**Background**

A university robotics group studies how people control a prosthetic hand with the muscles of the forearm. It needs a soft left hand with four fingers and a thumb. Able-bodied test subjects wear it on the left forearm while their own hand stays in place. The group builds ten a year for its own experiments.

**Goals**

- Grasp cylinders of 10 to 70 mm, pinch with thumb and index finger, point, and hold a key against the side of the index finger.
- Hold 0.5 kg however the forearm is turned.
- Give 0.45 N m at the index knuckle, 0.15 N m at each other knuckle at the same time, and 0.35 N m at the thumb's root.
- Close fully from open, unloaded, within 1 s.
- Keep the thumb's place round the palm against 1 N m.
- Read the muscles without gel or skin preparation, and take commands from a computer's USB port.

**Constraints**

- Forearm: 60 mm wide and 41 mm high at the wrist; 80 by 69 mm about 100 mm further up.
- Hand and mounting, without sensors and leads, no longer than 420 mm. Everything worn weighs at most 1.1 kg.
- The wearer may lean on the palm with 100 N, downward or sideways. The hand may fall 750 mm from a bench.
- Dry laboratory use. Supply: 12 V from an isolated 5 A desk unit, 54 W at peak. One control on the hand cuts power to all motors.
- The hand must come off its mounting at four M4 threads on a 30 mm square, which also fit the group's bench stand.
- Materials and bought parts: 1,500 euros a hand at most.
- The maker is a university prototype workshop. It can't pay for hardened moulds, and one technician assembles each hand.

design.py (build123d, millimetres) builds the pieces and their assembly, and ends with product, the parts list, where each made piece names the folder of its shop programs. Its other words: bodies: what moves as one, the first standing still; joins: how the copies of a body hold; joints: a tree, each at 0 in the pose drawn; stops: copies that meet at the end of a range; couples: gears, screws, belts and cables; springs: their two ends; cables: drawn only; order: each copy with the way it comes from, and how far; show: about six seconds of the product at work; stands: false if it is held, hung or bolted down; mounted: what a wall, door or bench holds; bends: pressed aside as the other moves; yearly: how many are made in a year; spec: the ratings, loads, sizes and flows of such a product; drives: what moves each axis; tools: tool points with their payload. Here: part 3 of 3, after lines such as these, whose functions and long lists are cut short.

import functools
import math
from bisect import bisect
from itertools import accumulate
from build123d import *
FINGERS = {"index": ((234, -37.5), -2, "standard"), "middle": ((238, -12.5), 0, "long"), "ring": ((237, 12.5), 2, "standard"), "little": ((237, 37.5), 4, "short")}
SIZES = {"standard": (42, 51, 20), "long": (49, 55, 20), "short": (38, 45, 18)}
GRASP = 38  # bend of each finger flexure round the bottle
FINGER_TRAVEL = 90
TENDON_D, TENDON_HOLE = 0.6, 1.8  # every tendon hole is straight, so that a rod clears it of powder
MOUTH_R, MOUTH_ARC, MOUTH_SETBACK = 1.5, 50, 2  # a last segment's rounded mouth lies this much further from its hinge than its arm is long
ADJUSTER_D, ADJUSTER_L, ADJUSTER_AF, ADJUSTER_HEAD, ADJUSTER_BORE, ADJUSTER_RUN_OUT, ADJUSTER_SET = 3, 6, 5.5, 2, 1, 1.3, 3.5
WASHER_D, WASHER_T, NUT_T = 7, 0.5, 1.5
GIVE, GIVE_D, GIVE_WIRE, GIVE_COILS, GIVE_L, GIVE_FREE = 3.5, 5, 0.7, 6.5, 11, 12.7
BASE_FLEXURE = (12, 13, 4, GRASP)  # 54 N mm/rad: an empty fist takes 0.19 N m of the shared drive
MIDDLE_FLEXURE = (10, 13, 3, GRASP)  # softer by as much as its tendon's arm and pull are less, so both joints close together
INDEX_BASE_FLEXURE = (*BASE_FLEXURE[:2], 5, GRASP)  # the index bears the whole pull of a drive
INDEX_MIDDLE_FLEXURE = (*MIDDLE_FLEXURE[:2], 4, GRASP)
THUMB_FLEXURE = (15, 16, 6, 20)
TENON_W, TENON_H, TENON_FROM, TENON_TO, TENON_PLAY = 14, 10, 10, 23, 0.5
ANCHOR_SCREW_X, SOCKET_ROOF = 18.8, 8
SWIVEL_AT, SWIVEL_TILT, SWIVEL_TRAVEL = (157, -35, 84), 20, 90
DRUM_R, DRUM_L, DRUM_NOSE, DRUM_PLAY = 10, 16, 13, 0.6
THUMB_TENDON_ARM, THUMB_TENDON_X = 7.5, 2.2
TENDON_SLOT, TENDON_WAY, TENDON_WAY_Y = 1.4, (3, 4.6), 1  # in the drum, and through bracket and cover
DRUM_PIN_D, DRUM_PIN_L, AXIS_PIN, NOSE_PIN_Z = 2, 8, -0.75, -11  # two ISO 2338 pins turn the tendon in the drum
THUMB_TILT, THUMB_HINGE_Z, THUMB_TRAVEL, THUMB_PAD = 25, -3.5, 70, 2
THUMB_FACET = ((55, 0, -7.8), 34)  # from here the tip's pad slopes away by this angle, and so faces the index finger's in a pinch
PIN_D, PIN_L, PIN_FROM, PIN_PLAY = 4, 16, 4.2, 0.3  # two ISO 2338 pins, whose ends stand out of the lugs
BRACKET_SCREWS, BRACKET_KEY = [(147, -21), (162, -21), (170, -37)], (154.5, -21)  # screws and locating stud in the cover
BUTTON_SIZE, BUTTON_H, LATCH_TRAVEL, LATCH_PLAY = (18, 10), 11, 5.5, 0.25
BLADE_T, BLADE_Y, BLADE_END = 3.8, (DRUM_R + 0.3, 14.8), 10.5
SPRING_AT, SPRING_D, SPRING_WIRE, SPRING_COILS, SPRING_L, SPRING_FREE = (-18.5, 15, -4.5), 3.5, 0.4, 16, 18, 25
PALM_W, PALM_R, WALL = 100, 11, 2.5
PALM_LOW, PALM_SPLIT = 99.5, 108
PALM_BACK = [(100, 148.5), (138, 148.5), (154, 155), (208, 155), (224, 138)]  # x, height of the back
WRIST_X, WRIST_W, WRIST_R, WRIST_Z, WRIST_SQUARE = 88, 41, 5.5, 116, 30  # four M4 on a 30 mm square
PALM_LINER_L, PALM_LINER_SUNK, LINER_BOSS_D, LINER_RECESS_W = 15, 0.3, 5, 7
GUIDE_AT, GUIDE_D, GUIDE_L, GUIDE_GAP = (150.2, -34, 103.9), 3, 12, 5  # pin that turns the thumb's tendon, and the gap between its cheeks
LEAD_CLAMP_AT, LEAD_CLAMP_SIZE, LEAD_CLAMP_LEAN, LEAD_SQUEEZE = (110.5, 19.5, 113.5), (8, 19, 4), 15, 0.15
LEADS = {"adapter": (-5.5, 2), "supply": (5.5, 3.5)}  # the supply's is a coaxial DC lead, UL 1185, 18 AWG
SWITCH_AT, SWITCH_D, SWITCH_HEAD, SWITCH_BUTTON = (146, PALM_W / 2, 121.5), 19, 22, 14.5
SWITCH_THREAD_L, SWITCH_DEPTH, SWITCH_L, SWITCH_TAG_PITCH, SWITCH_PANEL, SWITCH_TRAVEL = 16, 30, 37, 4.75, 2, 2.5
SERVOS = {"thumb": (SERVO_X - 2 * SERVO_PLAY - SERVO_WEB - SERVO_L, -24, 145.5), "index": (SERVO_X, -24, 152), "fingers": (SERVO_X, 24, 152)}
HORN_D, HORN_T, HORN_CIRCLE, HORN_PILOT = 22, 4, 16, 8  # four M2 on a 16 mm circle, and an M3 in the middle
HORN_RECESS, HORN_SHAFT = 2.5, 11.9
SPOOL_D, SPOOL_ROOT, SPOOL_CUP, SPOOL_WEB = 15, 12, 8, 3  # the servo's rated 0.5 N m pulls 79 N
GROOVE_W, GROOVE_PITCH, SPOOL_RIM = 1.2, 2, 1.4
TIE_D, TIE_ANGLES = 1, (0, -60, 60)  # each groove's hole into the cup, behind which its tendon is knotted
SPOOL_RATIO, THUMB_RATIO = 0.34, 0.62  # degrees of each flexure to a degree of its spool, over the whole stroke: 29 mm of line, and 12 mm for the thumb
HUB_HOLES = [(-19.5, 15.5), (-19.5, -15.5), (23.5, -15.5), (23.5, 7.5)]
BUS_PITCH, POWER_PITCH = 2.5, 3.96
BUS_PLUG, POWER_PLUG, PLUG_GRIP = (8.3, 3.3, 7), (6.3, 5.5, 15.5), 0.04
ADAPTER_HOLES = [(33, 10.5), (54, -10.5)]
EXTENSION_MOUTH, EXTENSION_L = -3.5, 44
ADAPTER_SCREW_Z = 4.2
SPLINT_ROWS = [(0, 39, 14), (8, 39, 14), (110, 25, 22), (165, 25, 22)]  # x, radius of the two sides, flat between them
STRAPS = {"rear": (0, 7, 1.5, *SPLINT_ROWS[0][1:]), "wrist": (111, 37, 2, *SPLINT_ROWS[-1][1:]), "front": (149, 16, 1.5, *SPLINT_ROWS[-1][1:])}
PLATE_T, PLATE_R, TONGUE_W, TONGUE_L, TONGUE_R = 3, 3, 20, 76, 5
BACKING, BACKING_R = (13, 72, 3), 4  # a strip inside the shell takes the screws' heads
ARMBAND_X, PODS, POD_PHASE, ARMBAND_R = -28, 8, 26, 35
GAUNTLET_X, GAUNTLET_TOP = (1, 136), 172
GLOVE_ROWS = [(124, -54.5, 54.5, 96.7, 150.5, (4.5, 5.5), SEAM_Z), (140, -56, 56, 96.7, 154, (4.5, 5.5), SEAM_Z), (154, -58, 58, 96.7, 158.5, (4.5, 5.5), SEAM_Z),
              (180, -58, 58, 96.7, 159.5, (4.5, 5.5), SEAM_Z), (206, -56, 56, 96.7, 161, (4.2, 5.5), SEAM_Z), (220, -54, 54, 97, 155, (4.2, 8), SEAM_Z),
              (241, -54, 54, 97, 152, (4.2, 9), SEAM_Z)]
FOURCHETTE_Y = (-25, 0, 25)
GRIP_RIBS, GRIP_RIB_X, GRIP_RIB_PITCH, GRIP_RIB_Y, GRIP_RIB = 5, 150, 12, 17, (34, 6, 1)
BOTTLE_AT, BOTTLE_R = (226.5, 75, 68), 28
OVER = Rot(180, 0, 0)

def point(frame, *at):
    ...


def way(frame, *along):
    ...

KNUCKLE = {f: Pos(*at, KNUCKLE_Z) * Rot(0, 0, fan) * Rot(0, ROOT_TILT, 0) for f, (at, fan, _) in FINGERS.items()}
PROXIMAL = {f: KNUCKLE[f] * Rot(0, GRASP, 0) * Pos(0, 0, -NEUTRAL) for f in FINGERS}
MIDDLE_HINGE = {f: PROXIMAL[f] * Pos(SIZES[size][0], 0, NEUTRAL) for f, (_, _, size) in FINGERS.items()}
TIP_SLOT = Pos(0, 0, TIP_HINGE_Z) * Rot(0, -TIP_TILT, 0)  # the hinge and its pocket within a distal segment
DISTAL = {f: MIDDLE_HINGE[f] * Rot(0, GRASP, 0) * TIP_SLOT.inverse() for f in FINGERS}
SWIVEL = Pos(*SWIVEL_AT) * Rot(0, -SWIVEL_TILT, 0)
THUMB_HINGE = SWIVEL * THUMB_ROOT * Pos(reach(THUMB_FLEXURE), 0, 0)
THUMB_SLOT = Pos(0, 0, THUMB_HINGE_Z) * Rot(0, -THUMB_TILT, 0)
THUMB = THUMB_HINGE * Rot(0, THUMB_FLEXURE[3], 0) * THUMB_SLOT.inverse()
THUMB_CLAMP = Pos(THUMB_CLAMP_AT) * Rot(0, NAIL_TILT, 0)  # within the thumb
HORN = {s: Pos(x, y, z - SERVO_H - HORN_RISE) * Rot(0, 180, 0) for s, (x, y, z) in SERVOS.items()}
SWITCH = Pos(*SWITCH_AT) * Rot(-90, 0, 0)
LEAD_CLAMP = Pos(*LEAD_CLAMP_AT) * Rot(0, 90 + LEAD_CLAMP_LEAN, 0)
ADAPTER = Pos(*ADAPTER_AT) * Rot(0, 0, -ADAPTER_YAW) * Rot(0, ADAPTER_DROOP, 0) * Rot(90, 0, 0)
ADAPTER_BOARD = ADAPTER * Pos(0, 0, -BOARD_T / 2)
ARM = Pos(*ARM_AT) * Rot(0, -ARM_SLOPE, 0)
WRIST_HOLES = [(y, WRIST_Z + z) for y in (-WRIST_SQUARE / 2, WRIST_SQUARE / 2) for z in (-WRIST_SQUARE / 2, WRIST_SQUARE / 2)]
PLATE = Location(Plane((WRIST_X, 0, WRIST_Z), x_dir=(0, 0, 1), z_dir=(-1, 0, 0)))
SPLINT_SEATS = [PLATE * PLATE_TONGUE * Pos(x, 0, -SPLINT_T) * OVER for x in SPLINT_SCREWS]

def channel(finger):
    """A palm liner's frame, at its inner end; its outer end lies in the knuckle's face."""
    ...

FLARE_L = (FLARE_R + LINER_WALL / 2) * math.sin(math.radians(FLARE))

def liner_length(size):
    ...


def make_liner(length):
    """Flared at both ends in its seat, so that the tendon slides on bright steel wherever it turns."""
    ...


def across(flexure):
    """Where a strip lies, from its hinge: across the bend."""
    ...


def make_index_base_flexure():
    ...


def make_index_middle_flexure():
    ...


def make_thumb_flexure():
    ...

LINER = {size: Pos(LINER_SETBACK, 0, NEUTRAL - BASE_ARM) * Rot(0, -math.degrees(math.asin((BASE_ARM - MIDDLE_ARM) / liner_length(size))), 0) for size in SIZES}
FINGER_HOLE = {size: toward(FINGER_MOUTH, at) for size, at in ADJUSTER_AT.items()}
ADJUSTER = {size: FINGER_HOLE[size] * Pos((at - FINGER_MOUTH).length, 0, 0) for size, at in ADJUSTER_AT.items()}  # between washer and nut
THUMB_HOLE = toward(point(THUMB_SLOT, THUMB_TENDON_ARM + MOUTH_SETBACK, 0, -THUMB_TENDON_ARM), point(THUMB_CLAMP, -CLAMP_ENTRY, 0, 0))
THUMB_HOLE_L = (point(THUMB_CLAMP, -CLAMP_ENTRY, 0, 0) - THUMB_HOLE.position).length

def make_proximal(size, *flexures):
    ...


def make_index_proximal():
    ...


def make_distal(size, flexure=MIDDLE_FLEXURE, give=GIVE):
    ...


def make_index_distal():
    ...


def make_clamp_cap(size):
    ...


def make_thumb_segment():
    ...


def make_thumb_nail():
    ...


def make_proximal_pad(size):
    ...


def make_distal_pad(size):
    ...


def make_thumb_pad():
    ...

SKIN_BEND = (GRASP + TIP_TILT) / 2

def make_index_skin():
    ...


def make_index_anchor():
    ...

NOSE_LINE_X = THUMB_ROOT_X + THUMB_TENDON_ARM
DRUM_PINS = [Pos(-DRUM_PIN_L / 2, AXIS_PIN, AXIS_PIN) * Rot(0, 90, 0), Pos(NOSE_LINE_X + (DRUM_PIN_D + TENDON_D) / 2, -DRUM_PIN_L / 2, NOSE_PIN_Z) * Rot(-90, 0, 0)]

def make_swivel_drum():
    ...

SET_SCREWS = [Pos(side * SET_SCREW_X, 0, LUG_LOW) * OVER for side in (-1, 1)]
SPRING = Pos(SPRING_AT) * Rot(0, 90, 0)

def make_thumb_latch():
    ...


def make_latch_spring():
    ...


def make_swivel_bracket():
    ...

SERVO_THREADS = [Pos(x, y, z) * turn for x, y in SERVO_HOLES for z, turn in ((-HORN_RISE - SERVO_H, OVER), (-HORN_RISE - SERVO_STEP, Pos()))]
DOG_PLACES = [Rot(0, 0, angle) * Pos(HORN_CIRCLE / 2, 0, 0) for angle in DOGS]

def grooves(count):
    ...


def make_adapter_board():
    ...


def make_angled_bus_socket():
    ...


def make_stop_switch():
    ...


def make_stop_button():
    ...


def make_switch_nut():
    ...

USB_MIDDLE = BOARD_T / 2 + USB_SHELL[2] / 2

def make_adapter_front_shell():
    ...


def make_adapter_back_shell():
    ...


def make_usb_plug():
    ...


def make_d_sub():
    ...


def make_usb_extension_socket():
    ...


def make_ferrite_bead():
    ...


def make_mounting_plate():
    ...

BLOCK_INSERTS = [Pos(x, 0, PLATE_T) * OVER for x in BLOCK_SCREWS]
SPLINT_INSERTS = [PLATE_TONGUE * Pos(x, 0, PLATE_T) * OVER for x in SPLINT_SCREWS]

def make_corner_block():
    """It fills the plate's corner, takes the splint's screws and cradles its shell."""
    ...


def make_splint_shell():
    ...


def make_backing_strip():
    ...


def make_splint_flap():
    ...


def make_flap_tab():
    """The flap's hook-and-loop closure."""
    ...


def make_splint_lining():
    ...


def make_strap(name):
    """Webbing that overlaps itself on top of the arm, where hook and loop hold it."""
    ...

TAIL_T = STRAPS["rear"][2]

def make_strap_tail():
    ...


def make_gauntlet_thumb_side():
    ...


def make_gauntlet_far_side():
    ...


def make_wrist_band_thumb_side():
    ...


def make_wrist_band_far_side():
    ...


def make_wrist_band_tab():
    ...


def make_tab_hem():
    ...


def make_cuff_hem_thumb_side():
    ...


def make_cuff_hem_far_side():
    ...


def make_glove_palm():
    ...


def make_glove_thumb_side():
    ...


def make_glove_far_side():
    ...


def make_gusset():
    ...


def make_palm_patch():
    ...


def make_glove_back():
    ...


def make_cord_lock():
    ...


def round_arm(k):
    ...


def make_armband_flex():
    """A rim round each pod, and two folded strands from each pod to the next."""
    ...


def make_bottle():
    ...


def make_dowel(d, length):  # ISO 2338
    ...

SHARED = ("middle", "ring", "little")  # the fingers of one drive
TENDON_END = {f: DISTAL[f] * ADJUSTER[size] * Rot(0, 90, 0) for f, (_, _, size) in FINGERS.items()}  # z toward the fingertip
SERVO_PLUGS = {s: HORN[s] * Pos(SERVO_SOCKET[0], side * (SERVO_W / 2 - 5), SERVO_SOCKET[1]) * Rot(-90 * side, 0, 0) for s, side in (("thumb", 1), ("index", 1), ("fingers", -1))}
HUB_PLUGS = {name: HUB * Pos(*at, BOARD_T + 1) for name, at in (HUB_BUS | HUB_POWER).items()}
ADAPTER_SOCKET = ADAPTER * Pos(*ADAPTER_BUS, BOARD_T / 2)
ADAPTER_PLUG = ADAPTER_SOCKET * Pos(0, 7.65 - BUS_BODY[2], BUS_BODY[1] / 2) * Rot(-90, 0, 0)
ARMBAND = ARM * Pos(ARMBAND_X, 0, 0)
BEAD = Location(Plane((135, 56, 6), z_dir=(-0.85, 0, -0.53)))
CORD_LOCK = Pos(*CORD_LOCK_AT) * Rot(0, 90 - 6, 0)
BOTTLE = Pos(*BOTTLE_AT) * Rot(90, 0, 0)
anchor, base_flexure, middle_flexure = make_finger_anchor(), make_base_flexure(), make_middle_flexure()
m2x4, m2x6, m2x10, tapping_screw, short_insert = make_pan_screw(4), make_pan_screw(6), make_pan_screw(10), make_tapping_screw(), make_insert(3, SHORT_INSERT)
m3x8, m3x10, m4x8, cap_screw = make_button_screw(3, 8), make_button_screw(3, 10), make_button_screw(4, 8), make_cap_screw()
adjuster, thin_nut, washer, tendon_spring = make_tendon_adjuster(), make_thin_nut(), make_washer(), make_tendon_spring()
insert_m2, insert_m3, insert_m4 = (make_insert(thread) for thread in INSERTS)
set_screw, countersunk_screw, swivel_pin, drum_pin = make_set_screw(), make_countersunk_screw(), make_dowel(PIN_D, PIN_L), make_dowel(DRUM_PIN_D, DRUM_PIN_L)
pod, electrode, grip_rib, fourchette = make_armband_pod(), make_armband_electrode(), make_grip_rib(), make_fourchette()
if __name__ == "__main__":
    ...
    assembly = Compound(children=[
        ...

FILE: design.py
        LEAD_CLAMP * Pos(0, 0, LEAD_CLAMP_SIZE[2]) * m3x8,  # Lead clamp screw-1
        SWITCH * make_stop_switch(),  # Stop switch-1
        SWITCH * make_stop_button(),  # Stop button-1
        SWITCH * Pos(0, 0, SWITCH_PANEL - WALL) * make_switch_nut(),  # Switch nut-1
        KNUCKLE["index"] * make_index_anchor(),  # Index anchor-1
        *[KNUCKLE[f] * anchor for f in SHARED],  # Finger anchor
        *[KNUCKLE[f] * Pos(-ANCHOR_SCREW_X, 0, TENON_H / 2) * insert_m3 for f in FINGERS],  # Anchor insert
        *[KNUCKLE[f] * Pos(-ANCHOR_SCREW_X, 0, SOCKET_ROOF) * m3x8 for f in FINGERS],  # Anchor screw
        *[KNUCKLE[f] * across(BASE_FLEXURE) * base_flexure for f in SHARED],  # Base flexure
        *[MIDDLE_HINGE[f] * across(MIDDLE_FLEXURE) * middle_flexure for f in SHARED],  # Middle flexure
        KNUCKLE["index"] * across(INDEX_BASE_FLEXURE) * make_index_base_flexure(),  # Index base flexure-1
        MIDDLE_HINGE["index"] * across(INDEX_MIDDLE_FLEXURE) * make_index_middle_flexure(),  # Index middle flexure-1
        PROXIMAL["index"] * make_index_proximal(),  # Index finger proximal-1
        PROXIMAL["middle"] * make_proximal("long"),  # Middle finger proximal-1
        PROXIMAL["ring"] * make_proximal("standard"),  # Ring finger proximal-1
        PROXIMAL["little"] * make_proximal("short"),  # Little finger proximal-1
        *[PROXIMAL[f] * make_proximal_pad("standard") for f in ("index", "ring")],  # Standard proximal finger pad
        PROXIMAL["middle"] * make_proximal_pad("long"),  # Long proximal finger pad-1
        PROXIMAL["little"] * make_proximal_pad("short"),  # Short proximal finger pad-1
        *[PROXIMAL[f] * LINER["standard"] * make_liner(liner_length("standard")) for f in ("index", "ring")],  # Standard liner
        PROXIMAL["middle"] * LINER["long"] * make_liner(liner_length("long")),  # Long liner-1
        PROXIMAL["little"] * LINER["short"] * make_liner(liner_length("short")),  # Short liner-1
        DISTAL["index"] * make_index_distal(),  # Index finger distal-1
        DISTAL["middle"] * make_distal("long"),  # Middle finger distal-1
        DISTAL["ring"] * make_distal("standard"),  # Ring finger distal-1
        DISTAL["little"] * make_distal("short"),  # Little finger distal-1
        *[DISTAL[f] * make_distal_pad("standard") for f in ("index", "ring")],  # Standard distal finger pad
        DISTAL["middle"] * make_distal_pad("long"),  # Long distal finger pad-1
        DISTAL["little"] * make_distal_pad("short"),  # Short distal finger pad-1
        *[DISTAL[f] * make_clamp_cap("standard") for f in ("index", "ring")],  # Standard clamp cap
        DISTAL["middle"] * make_clamp_cap("long"),  # Long clamp cap-1
        DISTAL["little"] * make_clamp_cap("short"),  # Short clamp cap-1
        MIDDLE_HINGE["index"] * Rot(0, SKIN_BEND, 0) * make_index_skin(),  # Index joint skin-1
        *[TENDON_END[f] * Pos(0, 0, -WASHER_T - GIVE_L) * tendon_spring for f in SHARED],  # Tendon spring
        *[place * Pos(0, 0, -WASHER_T) * washer for place in TENDON_END.values()],  # Adjuster washer
        *[place * thin_nut for place in TENDON_END.values()],  # Adjuster nut
        *[place * Pos(0, 0, ADJUSTER_SET) * adjuster for place in TENDON_END.values()],  # Tendon adjuster
        THUMB * THUMB_CLAMP * insert_m2,  # Tip insert-1
        THUMB * THUMB_CLAMP * m2x4,  # Tip screw-1
        SWIVEL * make_swivel_bracket(),  # Swivel bracket-1
        *[Pos(x, y, PALM_LOW) * insert_m3 for x, y in BRACKET_SCREWS],  # Bracket insert
        *[Pos(x, y, PALM_LOW + WALL) * m3x8 for x, y in BRACKET_SCREWS],  # Bracket screw
        Pos(GUIDE_AT) * Pos(0, -GUIDE_L / 2, 0) * Rot(-90, 0, 0) * make_dowel(GUIDE_D, GUIDE_L),  # Tendon guide pin-1
        SWIVEL * make_swivel_drum(),  # Swivel drum-1
        *[SWIVEL * place * drum_pin for place in DRUM_PINS],  # Drum guide pin
        *[SWIVEL * Rot(0, side * 90, 0) * Pos(0, 0, PIN_FROM) * swivel_pin for side in (-1, 1)],  # Swivel pin
        *[SWIVEL * place * short_insert for place in SET_SCREWS],  # Set screw insert
        *[SWIVEL * place * set_screw for place in SET_SCREWS],  # Pin set screw, thread lock
        SWIVEL * make_thumb_latch(),  # Thumb latch-1
        SWIVEL * SPRING * make_latch_spring(),  # Latch spring-1
        THUMB_HINGE * across(THUMB_FLEXURE) * make_thumb_flexure(),  # Thumb flexure-1
        THUMB * make_thumb_segment(),  # Thumb segment-1
        THUMB * make_thumb_pad(),  # Thumb pad-1
        THUMB * make_thumb_nail(),  # Thumb nail-1
        PLATE * make_mounting_plate(),  # Mounting plate-1
        PLATE * make_corner_block(),  # Corner block-1
        *[PLATE * place * insert_m4 for place in BLOCK_INSERTS],  # Block insert
        *[PLATE * place * insert_m3 for place in SPLINT_INSERTS],  # Splint insert
        *[PLATE * place * Pos(0, 0, PLATE_T) * m4x8 for place in BLOCK_INSERTS],  # Block screw, thread lock
        *[Pos(WRIST_X - PLATE_T, y, z) * Rot(0, -90, 0) * m4x8 for y, z in WRIST_HOLES],  # Wrist screw, thread lock
        ARM * make_splint_shell(),  # Splint shell-1
        SPLINT_SEATS[1] * make_backing_strip(),  # Backing strip-1
        *[seat * Pos(0, 0, BACKING[2]) * countersunk_screw for seat in SPLINT_SEATS],  # Splint screw, nylon patch
        ARM * make_splint_lining(),  # Splint lining-1
        ARM * make_splint_flap(),  # Splint flap-1
        ARM * make_flap_tab(),  # Flap tab-1
        ARM * Pos(STRAPS["rear"][0], 0, 0) * make_strap("rear"),  # Rear strap-1
        ARM * Pos(STRAPS["wrist"][0], 0, 0) * make_strap("wrist"),  # Wrist strap-1
        ARM * Pos(STRAPS["front"][0], 0, 0) * make_strap("front"),  # Front strap-1
        ARM * Pos(0, SPLINT_ROWS[0][2] / 2, TAIL_T / 2) * make_strap_tail(),  # Strap tail-1
        make_gauntlet_thumb_side(),  # Gauntlet thumb side-1
        make_gauntlet_far_side(),  # Gauntlet far side-1
        make_wrist_band_thumb_side(),  # Wrist band thumb side-1
        make_wrist_band_far_side(),  # Wrist band far side-1
        make_wrist_band_tab(),  # Wrist band tab-1
        make_tab_hem(),  # Tab hem-1
        make_cuff_hem_thumb_side(),  # Cuff hem thumb side-1
        make_cuff_hem_far_side(),  # Cuff hem far side-1
        make_glove_palm(),  # Glove palm-1
        make_glove_thumb_side(),  # Glove thumb side-1
        make_glove_back(),  # Glove back-1

        make_glove_far_side(),  # Glove far side-1
        make_gusset(),  # Gusset-1
        make_palm_patch(),  # Palm patch-1
        *[Pos(0, y, 0) * fourchette for y in FOURCHETTE_Y],  # Fourchette
        *[Pos(GRIP_RIB_X + k * GRIP_RIB_PITCH, GRIP_RIB_Y, GLOVE_ROWS[0][3] + 0.1) * Rot(180, 0, 90) * grip_rib for k in range(GRIP_RIBS)],  # Grip rib
        CORD_LOCK * make_cord_lock(),  # Cord lock-1
        *[ARMBAND * round_arm(k) * pod for k in range(PODS)],  # Armband pod
        ARMBAND * make_armband_flex(),  # Armband flex-1
        *[ARMBAND * round_arm(k) * Pos(x, 0, ARMBAND_R) * electrode for k in range(PODS) for x in (-13, 0, 13)],  # Armband electrode
        ADAPTER_BOARD * make_adapter_board(),  # Adapter board-1
        ADAPTER * make_adapter_front_shell(),  # Adapter front shell-1
        ADAPTER * make_adapter_back_shell(),  # Adapter back shell-1
        *[ADAPTER * Pos(x, y, -ADAPTER_SCREW_Z) * OVER * tapping_screw for x, y in ADAPTER_HOLES],  # Adapter screw
        ADAPTER * make_usb_plug(),  # USB plug-1
        ADAPTER * make_d_sub(),  # D-sub plug-1
        ADAPTER_SOCKET * make_angled_bus_socket(),  # Angled bus socket-1
        ADAPTER * make_usb_extension_socket(),  # USB extension socket-1
        BEAD * make_ferrite_bead(),  # Ferrite bead-1
        BOTTLE * make_bottle(),  # Bottle-1
    ])


# ---- The product
def copies(name, count, first=1):
    return [f"{name}-{k}" for k in range(first, first + count)]


def made(name, material, finish, **more):
    return {name: {"folder": name.lower().replace(" ", "_"), "material": material, "finish": finish, **more}}


def bought(name, what, **more):
    return {name: {"bought": what, **more}}


def tapped(frame, d, pitch, depth):
    return {"male": False, "d": d, "pitch": pitch, "from": frame.position, "to": point(frame, 0, 0, -depth)}


SKIN, PAD_COLOUR, AMBER, WHITE, BLACK = "#d2ab78 plastic", "#e0c3a0 rubber", "#96601e rubber", "#ebe8de plastic", "#17171a plastic"
BLACK_CLOTH, BEIGE_CLOTH, WHITE_CLOTH = "#131315 fabric", "#d6cfbd fabric", "#ecebf0 fabric"
SERVO = "bus servo 32 x 50 x 40, 12 V 1.5 A, 1.5 N m, 59 rpm, spur gearbox 254:1, potentiometer"
STOP = "panel push button 19 mm, latching, flush, 5 A"
ARMBAND_UNIT = "EMG armband, 8 channels, inertial unit, low-energy radio, own cells"
NUMBER = {f: k for k, f in enumerate(FINGERS, 1)}
OF_SIZE = {"index": "Standard {}-1", "middle": "Long {}-1", "ring": "Standard {}-2", "little": "Short {}-1"}
CAPS = {f: name.format("clamp cap") for f, name in OF_SIZE.items()}
DRIVE_OF = {"index": "index", "middle": "fingers", "ring": "fingers", "little": "fingers"}
SPOOLS = {"thumb": "Single spool-1", "index": "Single spool-2", "fingers": "Triple spool-1"}
GUARDS = {s: spool.replace("spool", "spool guard") for s, spool in SPOOLS.items()}


def finger_copies(f):
    """Anchor, base flexure, proximal segment, its pad and liner, middle flexure, distal segment and its pad."""
    k, size, name = NUMBER[f] - 1, OF_SIZE[f], f.capitalize()
    anchor, base, middle = (f"Finger anchor-{k}", f"Base flexure-{k}", f"Middle flexure-{k}") if f in SHARED else ("Index anchor-1", "Index base flexure-1", "Index middle flexure-1")
    return anchor, base, f"{name} finger proximal-1", size.format("proximal finger pad"), size.format("liner"), middle, f"{name} finger distal-1", size.format("distal finger pad")


def tendon_end_copies(f):
    return [f"{name}-{NUMBER[f]}" for name in ("Adjuster washer", "Adjuster nut", "Tendon adjuster")]


pieces = {}
for entry in [
    made("Palm chassis", "PA12", "#3a3a3e plastic"), made("Palm cover", "PA12", "#3a3a3e plastic"), made("Finger anchor", "PA12", SKIN), made("Index anchor", "PA12", SKIN),
    *[made(f"{f.capitalize()} finger {part}", "PA12", SKIN, folder=f"{size if f in SHARED else f}_{part}") for f, (_, _, size) in FINGERS.items() for part in ("proximal", "distal")],
    *[made(f"{size.capitalize()} {part} finger pad", "rubber", PAD_COLOUR, folder=f"{size}_{part}_pad") for size in SIZES for part in ("proximal", "distal")],
    made("Thumb pad", "rubber", PAD_COLOUR), made("Index joint skin", "rubber", "#d2ab78 rubber"), made("Thumb segment", "PA12", SKIN),
    *[made(f"{size.capitalize()} clamp cap", "PA12", SKIN) for size in SIZES], made("Thumb nail", "PA12", WHITE),
    *[made(f"{name} flexure", "rubber", AMBER) for name in ("Base", "Middle", "Index base", "Index middle")], made("Thumb flexure", "rubber", "#c4955a rubber"),
    made("Tendon spring", "stainless steel 304", "stainless steel"),
    made("Tendon adjuster", "brass C360", "brass", threads=[{"male": True, "d": ADJUSTER_D, "pitch": 0.5, "from": [0, 0, -ADJUSTER_RUN_OUT], "to": [0, 0, -ADJUSTER_L]}]),
    *[made(f"{size} liner", "stainless steel 304", "stainless steel", set=True) for size in ("Palm", "Standard", "Long", "Short")],
    made("Swivel bracket", "PA12", WHITE), made("Swivel drum", "PA12", WHITE), made("Lead clamp", "PA12", "#3a3a3e plastic"), made("Corner block", "PA12", "#3a3a3e plastic"),
    made("Thumb latch", "PA12", "#5a5a5e plastic"), made("Latch spring", "stainless steel 304", "stainless steel"),
    made("Single spool guard", "PA12", "#3a3a3e plastic"), made("Triple spool guard", "PA12", "#3a3a3e plastic"), made("Backing strip", "aluminium 5052-H32", "aluminium"),
    made("Single spool", "aluminium 6061-T6", "aluminium"), made("Triple spool", "aluminium 6061-T6", "aluminium"),
    made("Hub board", "FR4", "green"), made("Adapter board", "FR4", "green"),
    made("Adapter front shell", "resin", "clear"), made("Adapter back shell", "resin", "clear"),
    made("Mounting plate", "aluminium 5052-H32", "aluminium"), made("Splint shell", "ABS", "#d6cfbd plastic"), made("Splint flap", "fabric", BEIGE_CLOTH),
    made("Flap tab", "fabric", "#e4ddc8 fabric"), made("Splint lining", "felt", "#d6cfbd felt"), made("Wrist strap", "fabric", "#18181e fabric"),
    *[made(name, "fabric", WHITE_CLOTH) for name in ("Rear strap", "Front strap", "Strap tail")],
    *[made(name, "fabric", BLACK_CLOTH) for name in ("Gauntlet thumb side", "Gauntlet far side", "Glove palm", "Glove thumb side", "Glove back", "Glove far side", "Gusset", "Fourchette")],
    *[made(name, "fabric", "#1d1d1f fabric") for name in ("Wrist band thumb side", "Wrist band far side", "Wrist band tab", "Tab hem", "Cuff hem thumb side", "Cuff hem far side")],
    *[made(name, "leather", "#262628 leather") for name in ("Grip rib", "Palm patch")],
    bought("Servo case", SERVO, finish=BLACK, material="PA6", grams=51, threads=[tapped(place, 2, 0.4, 6) for place in SERVO_THREADS]),
    bought("Servo horn", SERVO, finish="grey plastic", material="acetal (POM)", grams=4,
           threads=[tapped(Pos(0, 0, -HORN_RECESS), 3, 0.5, HORN_SHAFT - 1 - HORN_RECESS), *[tapped(Rot(0, 0, 90 * k) * DOG_PLACES[0], 2, 0.4, HORN_T) for k in range(4)]]),
    bought("Stop switch", STOP, finish="stainless steel", material="stainless steel 304", grams=21.6, threads=[{"male": True, "d": SWITCH_D, "pitch": 1, "from": [0, 0, 0], "to": [0, 0, -SWITCH_THREAD_L]}]),
    bought("Stop button", STOP, finish="stainless steel", material="stainless steel 304", grams=3.6),
    bought("Switch nut", STOP, finish="nickel", material="brass C360", grams=4.2, threads=[tapped(Pos(0, 0, -SWITCH_PANEL), SWITCH_D, 1, 3)]),
    bought("Bus socket", "Molex SPOX 5267 header, 3 pins, 3 A", finish=WHITE, material="PA6", grams=0.3),
    bought("Angled bus socket", "Molex SPOX 5268 header, 3 pins, 3 A", finish=WHITE, material="PA6", grams=0.4),
    bought("Bus plug", "Molex SPOX 5264 plug, 3 pins, keyed, 3 A", finish=WHITE, material="PA6", grams=0.3),
    *[bought(f"{name}-way bus {part}", f"Molex SPOX {what.format(ways)}, 3 A", finish=WHITE, material="PA6", grams=ways / 10)
      for name, ways in (("Two", 2), ("Four", 4), ("Five", 5)) for part, what in (("socket", "5267 header, {} pins"), ("plug", "5264 plug, {} pins, keyed"))],
    bought("Power socket", "JST VH header, 2 pins, 10 A", finish=WHITE, material="PA6", grams=0.7),
    bought("Power plug", "JST VH plug, 2 pins, keyed, 10 A", finish=WHITE, material="PA6", grams=0.7),
    bought("Switch socket", "JST VH header, 3 pins, 10 A", finish=WHITE, material="PA6", grams=1),
    bought("Switch plug", "JST VH plug, 3 pins, keyed, 10 A", finish=WHITE, material="PA6", grams=1),
    bought("USB plug", "USB type A board plug", finish="nickel", material="steel DC01", grams=2),
    bought("D-sub plug", "D-sub 9-pin plug, board-edge mount", finish="#3b3a38 paint", material="steel DC01", grams=5),
    bought("USB extension socket", "USB type A socket, moulded on an extension cable", finish=BLACK, material="PVC", grams=8),
    bought("Ferrite bead", "moulded ferrite bead on a 3.5 mm cable", finish=BLACK, material="PVC", grams=2),
    bought("Cord lock", "barrel cord lock 13 x 22", finish=BLACK, material="acetal (POM)", grams=2),
    bought("Armband pod", ARMBAND_UNIT, finish="#e4e4ec plastic", material="ABS", grams=8),
    bought("Armband flex", ARMBAND_UNIT, finish="#17171a rubber", material="TPU", grams=19),
    bought("Armband electrode", ARMBAND_UNIT, finish="stainless steel", material="stainless steel 316", grams=0.5),
    bought("Bottle", "water bottle 0.5 l", finish="clear", material="PET", prop=True),
    *[bought(name, "INSERT M2x3") for name in ("Hub insert", "Tip insert")],
    *[bought(name, "INSERT M3x5") for name in ("Cover insert", "Anchor insert", "Bracket insert", "Splint insert", "Lead clamp insert")],
    *[bought(name, "ISO7045 M2x4") for name in ("Hub screw", "Tip screw")],
    bought("Servo screw", "ISO7045 M2x6"), bought("Guard screw", "ISO7045 M2x10"), bought("Horn screw, thread lock", "ISO4762 M2x3"),
    *[bought(name, "ISO7380 M3x8") for name in ("Cover screw", "Anchor screw", "Bracket screw", "Lead clamp screw")],
    *[bought(name, "INSERT M4x6") for name in ("Wrist insert", "Block insert")], bought("Set screw insert", "INSERT M3x4"),
    *[bought(name, "ISO7380 M4x8") for name in ("Wrist screw, thread lock", "Block screw, thread lock")], bought("Adapter screw", "TAPPING 2.2x9.5"),
    bought("Spool clamp screw, thread lock", "ISO7380 M3x10"), bought("Adjuster washer", "ISO7089 M3"), bought("Adjuster nut", "ISO4035 M3"),
    bought("Splint screw, nylon patch", "ISO10642 M3x16"),  # DIN 267-28, fitted dry: a liquid locker would crack the ABS shell
    bought("Pin set screw, thread lock", "ISO4026 M3x5", finish="blackened steel"),
    bought("Swivel pin", "ISO2338 4x16"), bought("Tendon guide pin", "ISO2338 3x12"), bought("Drum guide pin", "ISO2338 2x8"),
]:
    pieces |= entry

bodies = {"palm": ["Palm chassis-1"]}
joints, couples, joins, drives, stops, springs = [], [], [], [], [], []
SPOOL_RANGE = {"thumb": [-THUMB_FLEXURE[3] / THUMB_RATIO, (THUMB_TRAVEL - THUMB_FLEXURE[3]) / THUMB_RATIO],
               **dict.fromkeys(("index", "fingers"), [-GRASP / SPOOL_RATIO, (FINGER_TRAVEL - GRASP) / SPOOL_RATIO])}
# Peak is the servo's stall. The computer limits it to the rated 0.5 N m, a pull of 79 N, eases a closed grip to 0.35 N m (1 W of heat), and zeroes each spool to take up its line's stretch.
for k, s in enumerate(SERVOS, 1):
    bodies[f"{s} spool"] = [f"Servo horn-{k}", SPOOLS[s], *copies("Horn screw, thread lock", 2, 2 * k - 1), f"Spool clamp screw, thread lock-{k}"]
    joints.append({"name": f"{s} drive", "type": "hinge", "on": "palm", "moves": f"{s} spool", "at": HORN[s].position, "axis": [0, 0, -1], "range": SPOOL_RANGE[s]})
    drives.append({"joint": f"{s} drive", "by": [f"Servo case-{k}", f"Servo horn-{k}"], "rated": 0.5, "peak": 1.5, "speed": 354})

# Flexures are bonded for good; caps and nail lie in a dab of silicone, and come out again.
for f, k in NUMBER.items():
    anchor, base, proximal, proximal_pad, liner, middle, distal, distal_pad = finger_copies(f)
    bodies[f"{f} proximal"] = [proximal, proximal_pad, liner, middle]
    bodies[f"{f} distal"] = [distal, distal_pad, CAPS[f]]
    for name, on, moves, frame, flexure in ((f"{f} base", "palm", f"{f} proximal", KNUCKLE[f], base), (f"{f} middle", f"{f} proximal", f"{f} distal", MIDDLE_HINGE[f], middle)):
        joints.append({"name": name, "type": "hinge", "on": on, "moves": moves, "at": frame.position, "axis": way(frame, 0, 1, 0), "range": [-GRASP, FINGER_TRAVEL - GRASP], "flexes": flexure})
        couples.append({"follows": name, "drive": f"{DRIVE_OF[f]} drive", "ratio": SPOOL_RATIO, "cable": True})
    joins += [[base, anchor, "glue"], [base, proximal, "glue"], [middle, proximal, "glue"], [middle, distal, "glue"],
              [proximal_pad, proximal, "overmould"], [distal_pad, distal, "overmould"], [liner, proximal, "stake"], [f"Palm liner-{k}", "Palm chassis-1", "stake"],
              [f"Anchor insert-{k}", anchor, "press"], [CAPS[f], distal, "glue"]]
bodies["index distal"] += tendon_end_copies("index")
for k, f in enumerate(SHARED, 1):
    end, name = TENDON_END[f], f"{f} tendon end"
    bodies[name] = tendon_end_copies(f)
    bodies[f"{f} distal"].append(f"Tendon spring-{k}")
    joints.append({"name": f"{f} give", "type": "slide", "on": f"{f} distal", "moves": name, "at": end.position, "axis": way(end, 0, 0, -1), "range": [0, GIVE]})
    stops += [{"joint": f"{f} give", "at": at, "between": [bodies[name][0], bodies[f"{f} distal"][0]]} for at in (0, GIVE)]
    springs.append({"copy": f"Tendon spring-{k}", "from": [f"{f} distal", point(end, 0, 0, -WASHER_T - GIVE_L)], "to": [name, point(end, 0, 0, -WASHER_T)]})
bodies["index proximal"].append("Index joint skin-1")
bodies["thumb root"] = ["Swivel drum-1", "Thumb flexure-1", *copies("Drum guide pin", 2)]
bodies["thumb"] = ["Thumb segment-1", "Thumb pad-1", "Tip insert-1", "Tip screw-1", "Thumb nail-1"]
bodies["thumb latch"] = ["Thumb latch-1"]
bodies["stop button"] = ["Stop button-1"]
bodies["bottle"] = ["Bottle-1"]
bodies["cord lock"] = ["Cord lock-1"]
bodies["adapter"] = ["Adapter board-1", "Adapter front shell-1", "Adapter back shell-1", *copies("Adapter screw", 2), "USB plug-1", "D-sub plug-1", "Angled bus socket-1", "Bus plug-5", "USB extension socket-1"]
joints += [
    {"name": "thumb lock", "type": "slide", "on": "palm", "moves": "thumb latch", "at": point(SWIVEL, 0, sum(BLADE_Y) / 2, 0), "axis": way(SWIVEL, 1, 0, 0), "range": [0, LATCH_TRAVEL]},
    {"name": "thumb swivel", "type": "hinge", "on": "palm", "moves": "thumb root", "at": SWIVEL.position, "axis": way(SWIVEL, -1, 0, 0), "range": [0, SWIVEL_TRAVEL],
     "after": {"thumb lock": LATCH_TRAVEL}, "holds_by": ["Thumb latch-1", "Swivel drum-1"]},
    {"name": "thumb flexure", "type": "hinge", "on": "thumb root", "moves": "thumb", "at": THUMB_HINGE.position, "axis": way(THUMB_HINGE, 0, 1, 0),
     "range": [-THUMB_FLEXURE[3], THUMB_TRAVEL - THUMB_FLEXURE[3]], "flexes": "Thumb flexure-1"},
    {"name": "stop button", "type": "slide", "on": "palm", "moves": "stop button", "at": SWITCH_AT, "axis": [0, -1, 0], "range": [0, SWITCH_TRAVEL]},
    {"name": "bottle", "type": "slide", "on": "palm", "moves": "bottle", "at": BOTTLE_AT, "axis": [0, 1, 0], "range": [0, 220], "loose": True},
    {"name": "cord lock on its cord", "type": "ball", "on": "palm", "moves": "cord lock", "at": point(CORD_LOCK, 0, 0, -2), "axis": way(CORD_LOCK, 0, 1, 0), "slack": True},
    {"name": "adapter on its lead", "type": "ball", "on": "palm", "moves": "adapter", "at": point(ADAPTER_PLUG, 0, 0, BUS_PLUG[2]), "axis": [0, 0, 1], "slack": True},
]
couples.append({"follows": "thumb flexure", "drive": "thumb drive", "ratio": THUMB_RATIO, "cable": True})
stops += [{"joint": "thumb lock", "at": at, "between": ["Thumb latch-1", other]} for at, other in ((0, "Swivel drum-1"), (LATCH_TRAVEL, "Swivel bracket-1"))]
stops += [{"joint": "thumb swivel", "at": at, "between": ["Swivel drum-1", "Swivel bracket-1"]} for at in (0, SWIVEL_TRAVEL)]
springs += [{"copy": "Latch spring-1", "from": ["palm", point(SWIVEL * SPRING, 0, 0, SPRING_L)], "to": ["thumb latch", point(SWIVEL * SPRING, 0, 0, 0)]}]

ARMBAND_COPIES = [*copies("Armband pod", PODS), "Armband flex-1", *copies("Armband electrode", 3 * PODS)]
GLOVE_STRIPS = ["Gusset-1", "Glove far side-1", *copies("Fourchette", len(FOURCHETTE_Y))]
GLOVE_LEATHER = [*copies("Grip rib", GRIP_RIBS), "Palm patch-1"]
HUB_SOCKETS, HUB_LEADS = ([f"{kind} {part}-1" for kind in ("Bus", "Four-way bus", "Five-way bus", "Two-way bus", "Power", "Switch")] for part in ("socket", "plug"))
BUS_SOCKETS = [*copies("Servo case", 3), "Angled bus socket-1"]
joins += [
    ["Index joint skin-1", "Index finger proximal-1", "glue"], ["Thumb flexure-1", "Swivel drum-1", "glue"], ["Thumb flexure-1", "Thumb segment-1", "glue"],
    ["Thumb pad-1", "Thumb segment-1", "overmould"], ["Tip insert-1", "Thumb segment-1", "press"], ["Thumb nail-1", "Thumb segment-1", "glue"],
    ["Tendon guide pin-1", "Palm cover-1", "glue"], *[[pin, "Swivel drum-1", "glue"] for pin in copies("Drum guide pin", 2)],
    *[[insert, "Palm chassis-1", "press"] for insert in (*copies("Wrist insert", 4), *copies("Cover insert", 4), *copies("Hub insert", len(HUB_HOLES)), "Lead clamp insert-1")],
    *[[insert, "Corner block-1", "press"] for insert in (*copies("Block insert", 2), *copies("Splint insert", 3))],
    *[[insert, "Swivel bracket-1", "press"] for insert in (*copies("Bracket insert", 3), *copies("Set screw insert", 2))],
    *[[socket, "Hub board-1", "solder"] for socket in HUB_SOCKETS],
    *[[part, "Adapter board-1", "solder"] for part in ("USB plug-1", "D-sub plug-1", "Angled bus socket-1")],
    *[[plug, socket, "press"] for plug, socket in (*zip(HUB_LEADS, HUB_SOCKETS), *zip(copies("Bus plug", 4, 2), BUS_SOCKETS), ("USB extension socket-1", "USB plug-1"))],
    *[[pod, part, "glue"] for k, pod in enumerate(copies("Armband pod", PODS)) for part in ("Armband flex-1", *copies("Armband electrode", 3, 3 * k + 1))],
    ["Splint lining-1", "Splint shell-1", "glue"], ["Strap tail-1", "Rear strap-1", "sew"], ["Flap tab-1", "Splint flap-1", "sew"],
    *[[strap, piece, how] for strap in ("Rear strap-1", "Wrist strap-1", "Front strap-1") for piece, how in (("Splint flap-1", "sew"), ("Splint shell-1", "tie"))],
    ["Gauntlet thumb side-1", "Gauntlet far side-1", "sew"], ["Glove palm-1", "Glove thumb side-1", "sew"],
    *[[panel, "Glove back-1", "sew"] for panel in ("Glove thumb side-1", *GLOVE_STRIPS)],
    [GLOVE_STRIPS[0], "Glove thumb side-1", "sew"], *[[strip, "Glove palm-1", "sew"] for strip in GLOVE_STRIPS[1:]],
    *[[f"Gauntlet {side} side-1", other, "sew"] for side in ("thumb", "far") for other in ("Glove back-1", f"Wrist band {side} side-1", f"Cuff hem {side} side-1")],
    ["Wrist band tab-1", "Wrist band thumb side-1", "sew"], ["Tab hem-1", "Wrist band tab-1", "sew"], *[[leather, "Glove palm-1", "sew"] for leather in GLOVE_LEATHER],
]


def through(body_name, frame, at, along):
    return [body_name, point(frame, *at), way(frame, *along)]


def off_spool(s, groove, to):
    """A tendon from its knot in the cup, out through the hole in its groove, round the spool, and off it toward a point."""
    r, aim, z, tie = (SPOOL_ROOT + TENDON_D) / 2 + 0.05, point(HORN[s].inverse(), *to), grooves(3)[groove], HORN[s] * Rot(0, 0, TIE_ANGLES[groove])
    leaves = math.degrees(math.atan2(aim.Y, aim.X) + math.acos(r / math.hypot(aim.X, aim.Y)))
    wrap = round(360 + (TIE_ANGLES[groove] - leaves) % 360)
    wound = [through(f"{s} spool", tie, (x, 0, z), (1, 0, 0)) for x in (SPOOL_CUP / 2 - 0.5, SPOOL_ROOT / 2 - 0.5)]
    wound += [through(f"{s} spool", tie * Rot(0, 0, -turn), (r, 0, z + (turn / wrap - 0.5) * (GROOVE_W - TENDON_D)), (0, -1, 0)) for turn in range(10, wrap - 55, 30)]
    return [*wound, through("palm", HORN[s] * Rot(0, 0, leaves), (r, 0, z), (0, -1, 0)), ["palm", point(HORN[s] * Rot(0, 0, leaves), r, -HORN_D / 2, z), way(HORN[s] * Rot(0, 0, leaves), 0, -1, 0)]]


def along_hole(body_name, frame, *places):
    return [through(body_name, frame, (x, 0, 0), (1, 0, 0)) for x in places]


def finger_tendon(f, groove):
    size = FINGERS[f][2]
    return [*off_spool(DRIVE_OF[f], groove, channel(f).position), *along_hole("palm", channel(f), FLARE_L, PALM_LINER_L - FLARE_L),
            *along_hole(f"{f} proximal", PROXIMAL[f] * LINER[size], FLARE_L, liner_length(size) - FLARE_L), *along_hole(f"{f} distal", DISTAL[f] * FINGER_HOLE[size], MOUTH_R),
            *along_hole(f"{f} tendon end" if f in SHARED else f"{f} distal", DISTAL[f] * ADJUSTER[size], ADJUSTER_SET - ADJUSTER_L, ADJUSTER_SET + ADJUSTER_HEAD)]


OVER_GUIDE = Vector(GUIDE_AT) + Vector(0, TENDON_WAY_Y, (GUIDE_D + TENDON_D) / 2)
THUMB_TENDON = [*off_spool("thumb", 0, OVER_GUIDE), ["palm", OVER_GUIDE, [1, 0, 0]],
                *[through("palm", SWIVEL, (THUMB_TENDON_X, y, z), (0, 0, -1)) for y, z in ((1.8, 20), (1.2, DRUM_R))],
                *[through("thumb root", SWIVEL, at, (1, 0, -5)) for at in ((THUMB_TENDON_X, AXIS_PIN + (DRUM_PIN_D + TENDON_D) / 2, AXIS_PIN), (NOSE_LINE_X, 0, NOSE_PIN_Z))],
                *along_hole("thumb", THUMB * THUMB_HOLE, MOUTH_R, THUMB_HOLE_L - 4), through("thumb", THUMB * THUMB_CLAMP, (-1.7, 0, TENDON_D / 2), (1, 0, 0))]


def lead(d, finish, start, *points, end=None):
    """A cable out of one plug, by way of points (place, direction), into another; a plug is its frame, its length and, off the palm, its body."""
    ends = [[through(plug[2] if plug[2:] else "palm", plug[0], (0, 0, plug[1]), (0, 0, sense))] if plug else [] for plug, sense in ((start, 1), (end, -1))]
    return {"d": d, "finish": finish, "through": [*ends[0], *[["palm", at, along] for at, along in points], *ends[1]]}


BUS_L, POWER_L, DOWNWARD, FORWARD = BUS_PLUG[2], POWER_PLUG[2], (0, 0, -1), (1, 0, 0)
CLAMPED = {name: [(point(LEAD_CLAMP, side * LEAD_CLAMP_SIZE[0] / 2, y, 0), way(LEAD_CLAMP, 1, 0, 0)) for side in (-1, 1)] for name, (y, _) in LEADS.items()}
SUPPLY_FORK, CORE_D = CLAMPED["supply"][0][0], 1.4  # the sheath runs through the clamp, and its two cores go on from there
CORD_LOOP = [((-1, -6, -2), (0, -1, 0)), ((-7, -11, -4), (-1, 0, -0.3)), ((-14, 0, -6), (0, 1, 0)), ((-7, 11, -4), (1, 0, 0.3)), ((-1, 6, -2), (0, -1, 0))]
# Rails
#   12 V, 5 A from an isolated desk supply: supply lead (coaxial, 2 x 0.8 mm2), hub J1, 5 A fuse, a transistor that blocks a reversed supply,
#   stop switch (common and normally closed tags) on hub J2, then a 2 A fuse before each of the three servo sockets.
#   5 V, 0.1 A from the computer's USB port: extension cable, adapter board.
# Loads and signals
#   Thumb, index and finger servos: 1.5 A each at stall, drivers and potentiometers inside, each on a three-wire lead (22 AWG, 0.33 mm2, in Molex 5263 contacts) from hub J3, J4, J5 (three, four and five ways).
#   Bus data and ground: adapter J2 to hub J6 (two ways). The stop switch cuts all three drives. The armband runs on its own cells and talks to the computer by radio.
cables = [
    *[{"d": TENDON_D, "finish": "white fabric", "through": path} for path in (*map(finger_tendon, FINGERS, (0, 2, 0, 1)), THUMB_TENDON)],
    lead(1.4, "grey rubber", (HUB_PLUGS["thumb"], BUS_L), ((126, 3, 125), (1, -0.6, 0)), ((136, 0, 127), (1, -0.2, 0.1)), end=(SERVO_PLUGS["thumb"], BUS_L)),
    lead(1.4, "grey rubber", (HUB_PLUGS["index"], BUS_L), ((139, 4, 124), (1, -0.3, -0.1)), ((160, 1, 121), FORWARD), ((183, 1, 122), (1, 0, 0.2)), ((193, 1, 130), (0, -0.4, 1)), end=(SERVO_PLUGS["index"], BUS_L)),
    lead(1.4, "grey rubber", (HUB_PLUGS["fingers"], BUS_L), ((151, 3, 126), (1, -0.7, 0)), ((162, -1, 130), (1, 0, 0.6)), ((183, -1, 144), (1, 0, 0)), ((193, -1, 139.5), (0, 0.4, -1)), end=(SERVO_PLUGS["fingers"], BUS_L)),
    *[lead(1.6, "red rubber", (HUB_PLUGS["switch"] * Pos(side * POWER_PITCH, 0, 0), POWER_L), ((125 + 2 * side, 15 + side, 117), (0.4, -1, 0)), ((137 - side, 4 + 2 * side, 118), FORWARD),
           end=(SWITCH * Pos(-tag * SWITCH_TAG_PITCH, 0, 0) * OVER, SWITCH_L)) for tag, side in enumerate((-1, 1))],
    *[lead(CORE_D, colour, (HUB_PLUGS["supply"] * Pos(side * POWER_PITCH / 2, 0, 0), POWER_L), (SUPPLY_FORK + Vector(side * CORE_D / 2, 0, 0), DOWNWARD))
      for side, colour in ((-1, "red rubber"), (1, "black rubber"))],
    lead(LEADS["adapter"][1], "#22222a rubber", (HUB_PLUGS["adapter"], BUS_L), *CLAMPED["adapter"], ((120, 19, 98.5), (1, 0.4, -0.4)), ((134, 22, 94.7), FORWARD), ((145, 25, 82), (0.1, 0.2, -1)),
         end=(ADAPTER_PLUG, BUS_L, "adapter")),
    lead(LEADS["supply"][1], "#22222a rubber", None, *CLAMPED["supply"], ((120, 26, 98), (1, 0, -0.3)), ((134, 26, 94.7), FORWARD), ((158, 40, 90), (1, 0.8, -0.4)),
         ((174, 54, 75), (0.6, 0.3, -1)), ((182, 56, 46), (0, 0, -1)), ((172, 56, 23), (-1, 0, -0.6)), ((155, 56, 15), (-1, 0, -0.35)),
         *[(point(BEAD, 0, 0, z), way(BEAD, 0, 0, 1)) for z in (-6, 6)], ((105, 46, 1.8), (-1, -0.3, 0)), ((75, 38, 1.8), (-1, -0.1, 0)), ((25, 40, 21), (-1, -0.1, 0.55)), ((-22, 30, 48), (-1, -0.1, 0.8)),
         ((-41, 30, 82), (-0.15, 0, 1)), ((-62, 44, 106), (-1, 0.4, 0.3))),
    lead(3, "#22222a rubber", (ADAPTER * Pos(EXTENSION_MOUTH, 0, USB_MIDDLE) * Rot(0, -90, 0), EXTENSION_L, "adapter"), ((48, 118, 52), (-1, 0, 0)), ((-22, 100, 49), (-1, -0.3, 0.1)),
         ((-50, 88, 60), (-1, -0.3, 0.7)), ((-85, 70, 85), (-1, -0.4, 0.6))),
    # The glove's leash, tucked under the armband
    lead(1.6, BLACK_CLOTH, None, ((2, -50, 124), (-1, 0.2, -0.9)), ((-20, -38, 106), (-1, 0.8, -0.5)), ((-46, -12, 97), (-1, 1, -0.1))),
    # The gauntlet's drawcord: over the splint at the cuff, through the cord lock, and its spare loop
    lead(2, BLACK_CLOTH, None, ((4, -40.5, GAUNTLET_TOP + 1), (0, 0.5, 1)), ((4, -25, 188), (0, 1, 0.6)), ((4, 0, 192), (0, 1, 0)), ((4, 25, 188), (0, 1, -0.6)), ((4, 40.5, GAUNTLET_TOP + 1), (0, 0.5, -1))),
    lead(2, BLACK_CLOTH, None, ((44, -42, GAUNTLET_TOP + 1), (0, 0.3, 1)), ((48, -27, 192), (0.4, 1, 0.7)), end=(CORD_LOCK * Pos(0, 0, -2) * Rot(90, 0, 0), 0, "cord lock")),
    lead(2, BLACK_CLOTH, None, ((53, 41, GAUNTLET_TOP + 1), (0, -0.3, 1)), ((55, 30, 191), (0.2, -1, 0.9)), end=(CORD_LOCK * Pos(0, 0, -2) * Rot(-90, 0, 0), 0, "cord lock")),
    {"d": 2, "finish": BLACK_CLOTH, "through": [through("cord lock", CORD_LOCK, at, along) for at, along in CORD_LOOP]},
]


def put(names, source=None, travel=0, **more):
    """A step of assembly: the copies come from that side."""
    return {"put": [names] if isinstance(names, str) else list(names), **({"from": source, "travel": travel} if source is not None else {}), **more}


def group(name, *steps):
    return {"group": name, "steps": list(steps)}


def finger_groups(f):
    anchor, base, proximal, proximal_pad, liner, middle, distal, distal_pad = finger_copies(f)
    k, root, near, far = NUMBER[f], KNUCKLE[f], PROXIMAL[f], DISTAL[f]
    (washer, nut, adjuster), ahead, lift = tendon_end_copies(f), way(TENDON_END[f], 0, 0, 1), way(TENDON_END[f], -1, 0, 0)
    spring = [put(f"Tendon spring-{k - 1}", path=[ahead * (GIVE_L - GIVE + 1), lift * 14])] if f in SHARED else []
    return [group(f"{f} adjuster", put(adjuster), put(nut, -ahead, ADJUSTER_L)),
            group(f"{f} tip", put(distal), put(distal_pad, way(far, 0, 0, -1), 12), *spring, put(washer, lift, 14), put(f"@{f} adjuster", path=[ahead * (ADJUSTER_L - ADJUSTER_SET + 0.5), lift * 14])),
            group(f"{f} anchor", put(anchor), put(f"Anchor insert-{k}", way(root, 0, 0, 1), 8)),
            group(f"{f} finger", put(proximal), put(proximal_pad, way(near, 0, 0, -1), 12), put(liner, way(near * LINER[FINGERS[f][2]], -1, 0, 0), 40),
                  put(base, way(near, -1, 0, 0), 12), put(middle, way(near, 1, 0, 0), 12),
                  put(f"@{f} tip", way(far * TIP_SLOT, 1, 0, 0), 14), put(f"@{f} anchor", way(root, -1, 0, 0), 12),
                  *([put("Index joint skin-1", along=distal)] if f == "index" else []))]


ABOVE, BELOW, BEHIND = (0, 0, 1), (0, 0, -1), (-1, 0, 0)
PAST_JAW = [[0, 0, -9], [7.5, 0, 0], [0, 0, -35]]
HUB_PAST_JAW = [[0, 0, -3.5], [9, 0, 0], [0, 0, -40]]
NAIL_UP, SWIVEL_BACK, JAW_OUT = way(THUMB * THUMB_CLAMP, 0, 0, 1), way(SWIVEL, -1, 0, 0), way(LEAD_CLAMP, 0, 0, 1)
TONGUE_UP = way(SPLINT_SEATS[0], 0, 0, 1)
order = [
    *[step for f in FINGERS for step in finger_groups(f)],
    group("drum", put("Swivel drum-1"), put("Drum guide pin-1", SWIVEL_BACK, 14), put("Drum guide pin-2", (0, -1, 0), 15)),
    group("thumb", put("Thumb segment-1"), put("Thumb pad-1", way(THUMB, 0, 0, -1), 12), put("Tip insert-1", NAIL_UP, 10), put("Tip screw-1", NAIL_UP, 10),
          put("Thumb flexure-1", way(THUMB * THUMB_SLOT, -1, 0, 0), 12), put("@drum", way(SWIVEL, 0, 0, 1), 12)),
    # The latch is held pressed while the drum goes in, and the drum then keeps it captive.
    group("swivel", put("Swivel bracket-1"), put(copies("Bracket insert", 3), ABOVE, 8), put(copies("Set screw insert", 2), way(SWIVEL, 0, 0, -1), 7),
          put("Latch spring-1", SWIVEL_BACK, 15), put("Thumb latch-1", SWIVEL_BACK, 32), put("@thumb", way(SWIVEL, 0, -1, -1), 32, aside={"Thumb latch-1": SWIVEL_BACK * -LATCH_TRAVEL}),
          put("Swivel pin-1", SWIVEL_BACK, 18), put("Swivel pin-2", way(SWIVEL, 1, 0, 0), 18),
          put(copies("Pin set screw, thread lock", 2), way(SWIVEL, 0, 0, -1), 7)),
    group("cover", put("Palm cover-1"), put("Tendon guide pin-1", (0, 1, 0), 14), put("@swivel", BELOW, 8), put(copies("Bracket screw", 3), ABOVE, 12)),
    # The lead clamp's fixed jaw stands in line with the supply's socket, so this plug, passed through the cover's slot, is mated before the board goes in.
    group("hub", put("Hub board-1"), put(HUB_SOCKETS, BELOW, 6), put("Power plug-1", BELOW, 10)),
    group("adapter", put("Adapter board-1"), put(["USB plug-1", "Angled bus socket-1"], way(ADAPTER, 0, 0, 1), 6), put("D-sub plug-1", way(ADAPTER, 1, 0, 0), 8),
          put("Adapter back shell-1", way(ADAPTER, 0, 0, -1), 10), put("Adapter front shell-1", way(ADAPTER, 0, 0, 1), 10),
          put(copies("Adapter screw", 2), way(ADAPTER, 0, 0, -1), 14), put("Bus plug-5", way(ADAPTER, 0, 1, 0), 8), put("USB extension socket-1", way(ADAPTER, -1, 0, 0), 12)),
    *[group(f"{s} servo", put([f"Servo case-{k}", f"Servo horn-{k}"]), put(copies("Horn screw, thread lock", 2, 2 * k - 1), BELOW, 8), put(SPOOLS[s], BELOW, 6),
            put(f"Spool clamp screw, thread lock-{k}", BELOW, 20),
            put(f"Bus plug-{1 + k}", way(SERVO_PLUGS[s], 0, 0, 1), 7)) for k, s in enumerate(SERVOS, 1)],
    group("mount", put("Corner block-1"), put(copies("Block insert", 2), FORWARD, 8), put(copies("Splint insert", 3), TONGUE_UP, 8),
          put("Mounting plate-1", (1, 0, 2), 20), put(copies("Block screw, thread lock", 2), FORWARD, 10)),
    put("Palm chassis-1"), put(copies("Wrist insert", 4), BEHIND, 8), put([*copies("Cover insert", 4), *copies("Hub insert", len(HUB_HOLES))], BELOW, 45), put("Lead clamp insert-1", JAW_OUT, 35),
    *[put(f"Palm liner-{k}", way(channel(f), 1, 0, 0), PALM_LINER_L + 3) for f, k in NUMBER.items()],
    put("@hub", path=HUB_PAST_JAW), put(copies("Hub screw", len(HUB_HOLES)), BELOW, 45), put([plug for plug in HUB_LEADS if plug != "Power plug-1"], path=PAST_JAW),
    put("Lead clamp-1", JAW_OUT, 45), put("Lead clamp screw-1", JAW_OUT, 45),
    # The switch is held half out while its nut is slipped over the tags.
    put(["Stop switch-1", "Stop button-1"], (0, 1, 0), 40), put("Switch nut-1", path=[[0, -12, 0], [0, 0, -30]], aside=dict.fromkeys(["Stop switch-1", "Stop button-1"], [0, 24, 0])),
    *[put(f"@{s} servo", BELOW, 50) for s in SERVOS], put(copies("Servo screw", 12), ABOVE, 14),
    *[step for f, k in NUMBER.items() for step in (put(f"@{f} finger", way(KNUCKLE[f], 1, 0, 0), 18), put(f"Anchor screw-{k}", way(KNUCKLE[f], 0, 0, 1), 25))],
    put(GUARDS.values(), BELOW, 25), put(copies("Guard screw", 6), BELOW, 25),  # once the tendons are knotted and wound
    put("@cover", path=[[0, 0, -13], [-30, 0, -30]]), put(copies("Cover screw", 4), BELOW, 15),
    *[put(CAPS[f], way(TENDON_END[f], -1, 0, 0), 8) for f in FINGERS], put("Thumb nail-1", NAIL_UP, 6),  # once the tendons are set
    put("@mount", BEHIND, 10), put(copies("Wrist screw, thread lock", 4), BEHIND, 12),
    put("Glove back-1", ABOVE, 35),
    put("Splint shell-1", TONGUE_UP, 20), put("Backing strip-1", TONGUE_UP, 40), put(copies("Splint screw, nylon patch", 3), TONGUE_UP, 20), put("Splint lining-1", way(ARM, 0, 0, 1), 40),

    *[put(piece, way(ARM, 0, 0, 1), 20) for piece in ("Splint flap-1", "Flap tab-1")],
    *[put(strap, in_place="wound") for strap in ("Rear strap-1", "Wrist strap-1", "Front strap-1")], put("Strap tail-1", (0, 1, 0), 10),
    put("Glove palm-1", (0, 1, 0), 85), put("Glove thumb side-1", (0, -1, 0), 30), put(GLOVE_STRIPS, BELOW, 35), put(GLOVE_LEATHER, BELOW, 6),
    *[put(f"{name} {side} side-1", (0, y, 0), 65) for name in ("Gauntlet", "Wrist band", "Cuff hem") for side, y in (("thumb", -1), ("far", 1))],
    put("Wrist band tab-1", (0, -1, 0), 15), put("Tab hem-1", (0, -1, 0), 15), put("Cord lock-1", ABOVE, 15),
    put("@adapter", BELOW, 30), put("Ferrite bead-1", BELOW, 15),  # the bead comes moulded on the supply lead
    put(ARMBAND_COPIES, way(ARM, -1, 0, 0), 30),
    put("Bottle-1", (0, 1, 0), 220),
]

OPEN = {f"{s} drive": SPOOL_RANGE[s][0] for s in SERVOS}
SHUT = {f"{s} drive": SPOOL_RANGE[s][1] for s in SERVOS}
UNLOCK, LOCK = {"thumb lock": LATCH_TRAVEL}, {"thumb lock": 0}
show = [
    {"move": OPEN, "seconds": 0.8}, {"move": {"bottle": 220}, "seconds": 0.4},
    {"move": {"thumb drive": 15, "index drive": 43}, "seconds": 0.6},
    {"move": OPEN | UNLOCK, "seconds": 0.6}, {"move": {"thumb swivel": 60}, "seconds": 0.4},
    {"move": LOCK | {"fingers drive": 130}, "seconds": 0.8},
    {"move": {"index drive": SHUT["index drive"], "thumb drive": 70}, "seconds": 0.8},
    {"move": OPEN | UNLOCK, "seconds": 0.8}, {"move": {"thumb swivel": 0}, "seconds": 0.4}, {"move": LOCK | {"bottle": 0}, "seconds": 0.4},
    {"move": dict.fromkeys(OPEN, 0), "seconds": 0.7},
]

GRIP_POINTS = {"Thumb pad-1": point(THUMB, *THUMB_FACET[0]), **{OF_SIZE[f].format("distal finger pad"): point(DISTAL[f], 17, 0, -9) for f in ("index", "middle")}}
PUSHES = [([0, 0, -1], [160, 0, PALM_BACK[2][1]]), ([0, 1, 0], [160, -PALM_W / 2, WRIST_Z])]  # the wearer leans on the hand

product = {
    "name": "EMG-controlled soft prosthetic hand",
    "yearly": 10,
    "pieces": pieces,
    "bodies": bodies,
    "joins": joins,
    "joints": joints,
    "couples": couples,
    "stops": stops,
    "springs": springs,
    "drives": drives,
    "cables": cables,
    "order": order,
    "show": show,
    # The hand holds 0.5 kg in all; as the forearm turns, the digit of any one drive may lie under it.
    "tools": [{"on": pad, "at": at, "payload_kg": 0.5} for pad, at in GRIP_POINTS.items()],
    "spec": {
        "grams": 920,  # an estimate: 530 for the bare hand, 95 for the armband, the rest brace, glove and adapter
        "volts": 12, "watts": 54, "drop_mm": 750,
        "mates": [["Palm chassis-1", f"holes {WRIST_SQUARE}"]],
        "work": [{"drive": f"{s} drive", "by": "motor", "out": out, "travel": travel, "newtons": moment, "rated": 500}
                 for s, out, travel, moment in (("index", "index base", FINGER_TRAVEL, 450), ("fingers", "middle base", FINGER_TRAVEL, 150), ("thumb", "thumb flexure", THUMB_TRAVEL, 350))],
        "loads": [{"joint": "thumb swivel", "newton_metres": 1}, *[{"on": "Palm chassis-1", "newtons": 100, "way": push, "at": at} for push, at in PUSHES]],
    },
    "stands": False,
    "mounted": ["Splint shell-1", f"Armband pod-{PODS}"],  # the wearer's forearm carries the splint, and the armband by its top pod
    "bends": [["Index joint skin-1", copy] for copy in finger_copies("index")[-2:]],
}
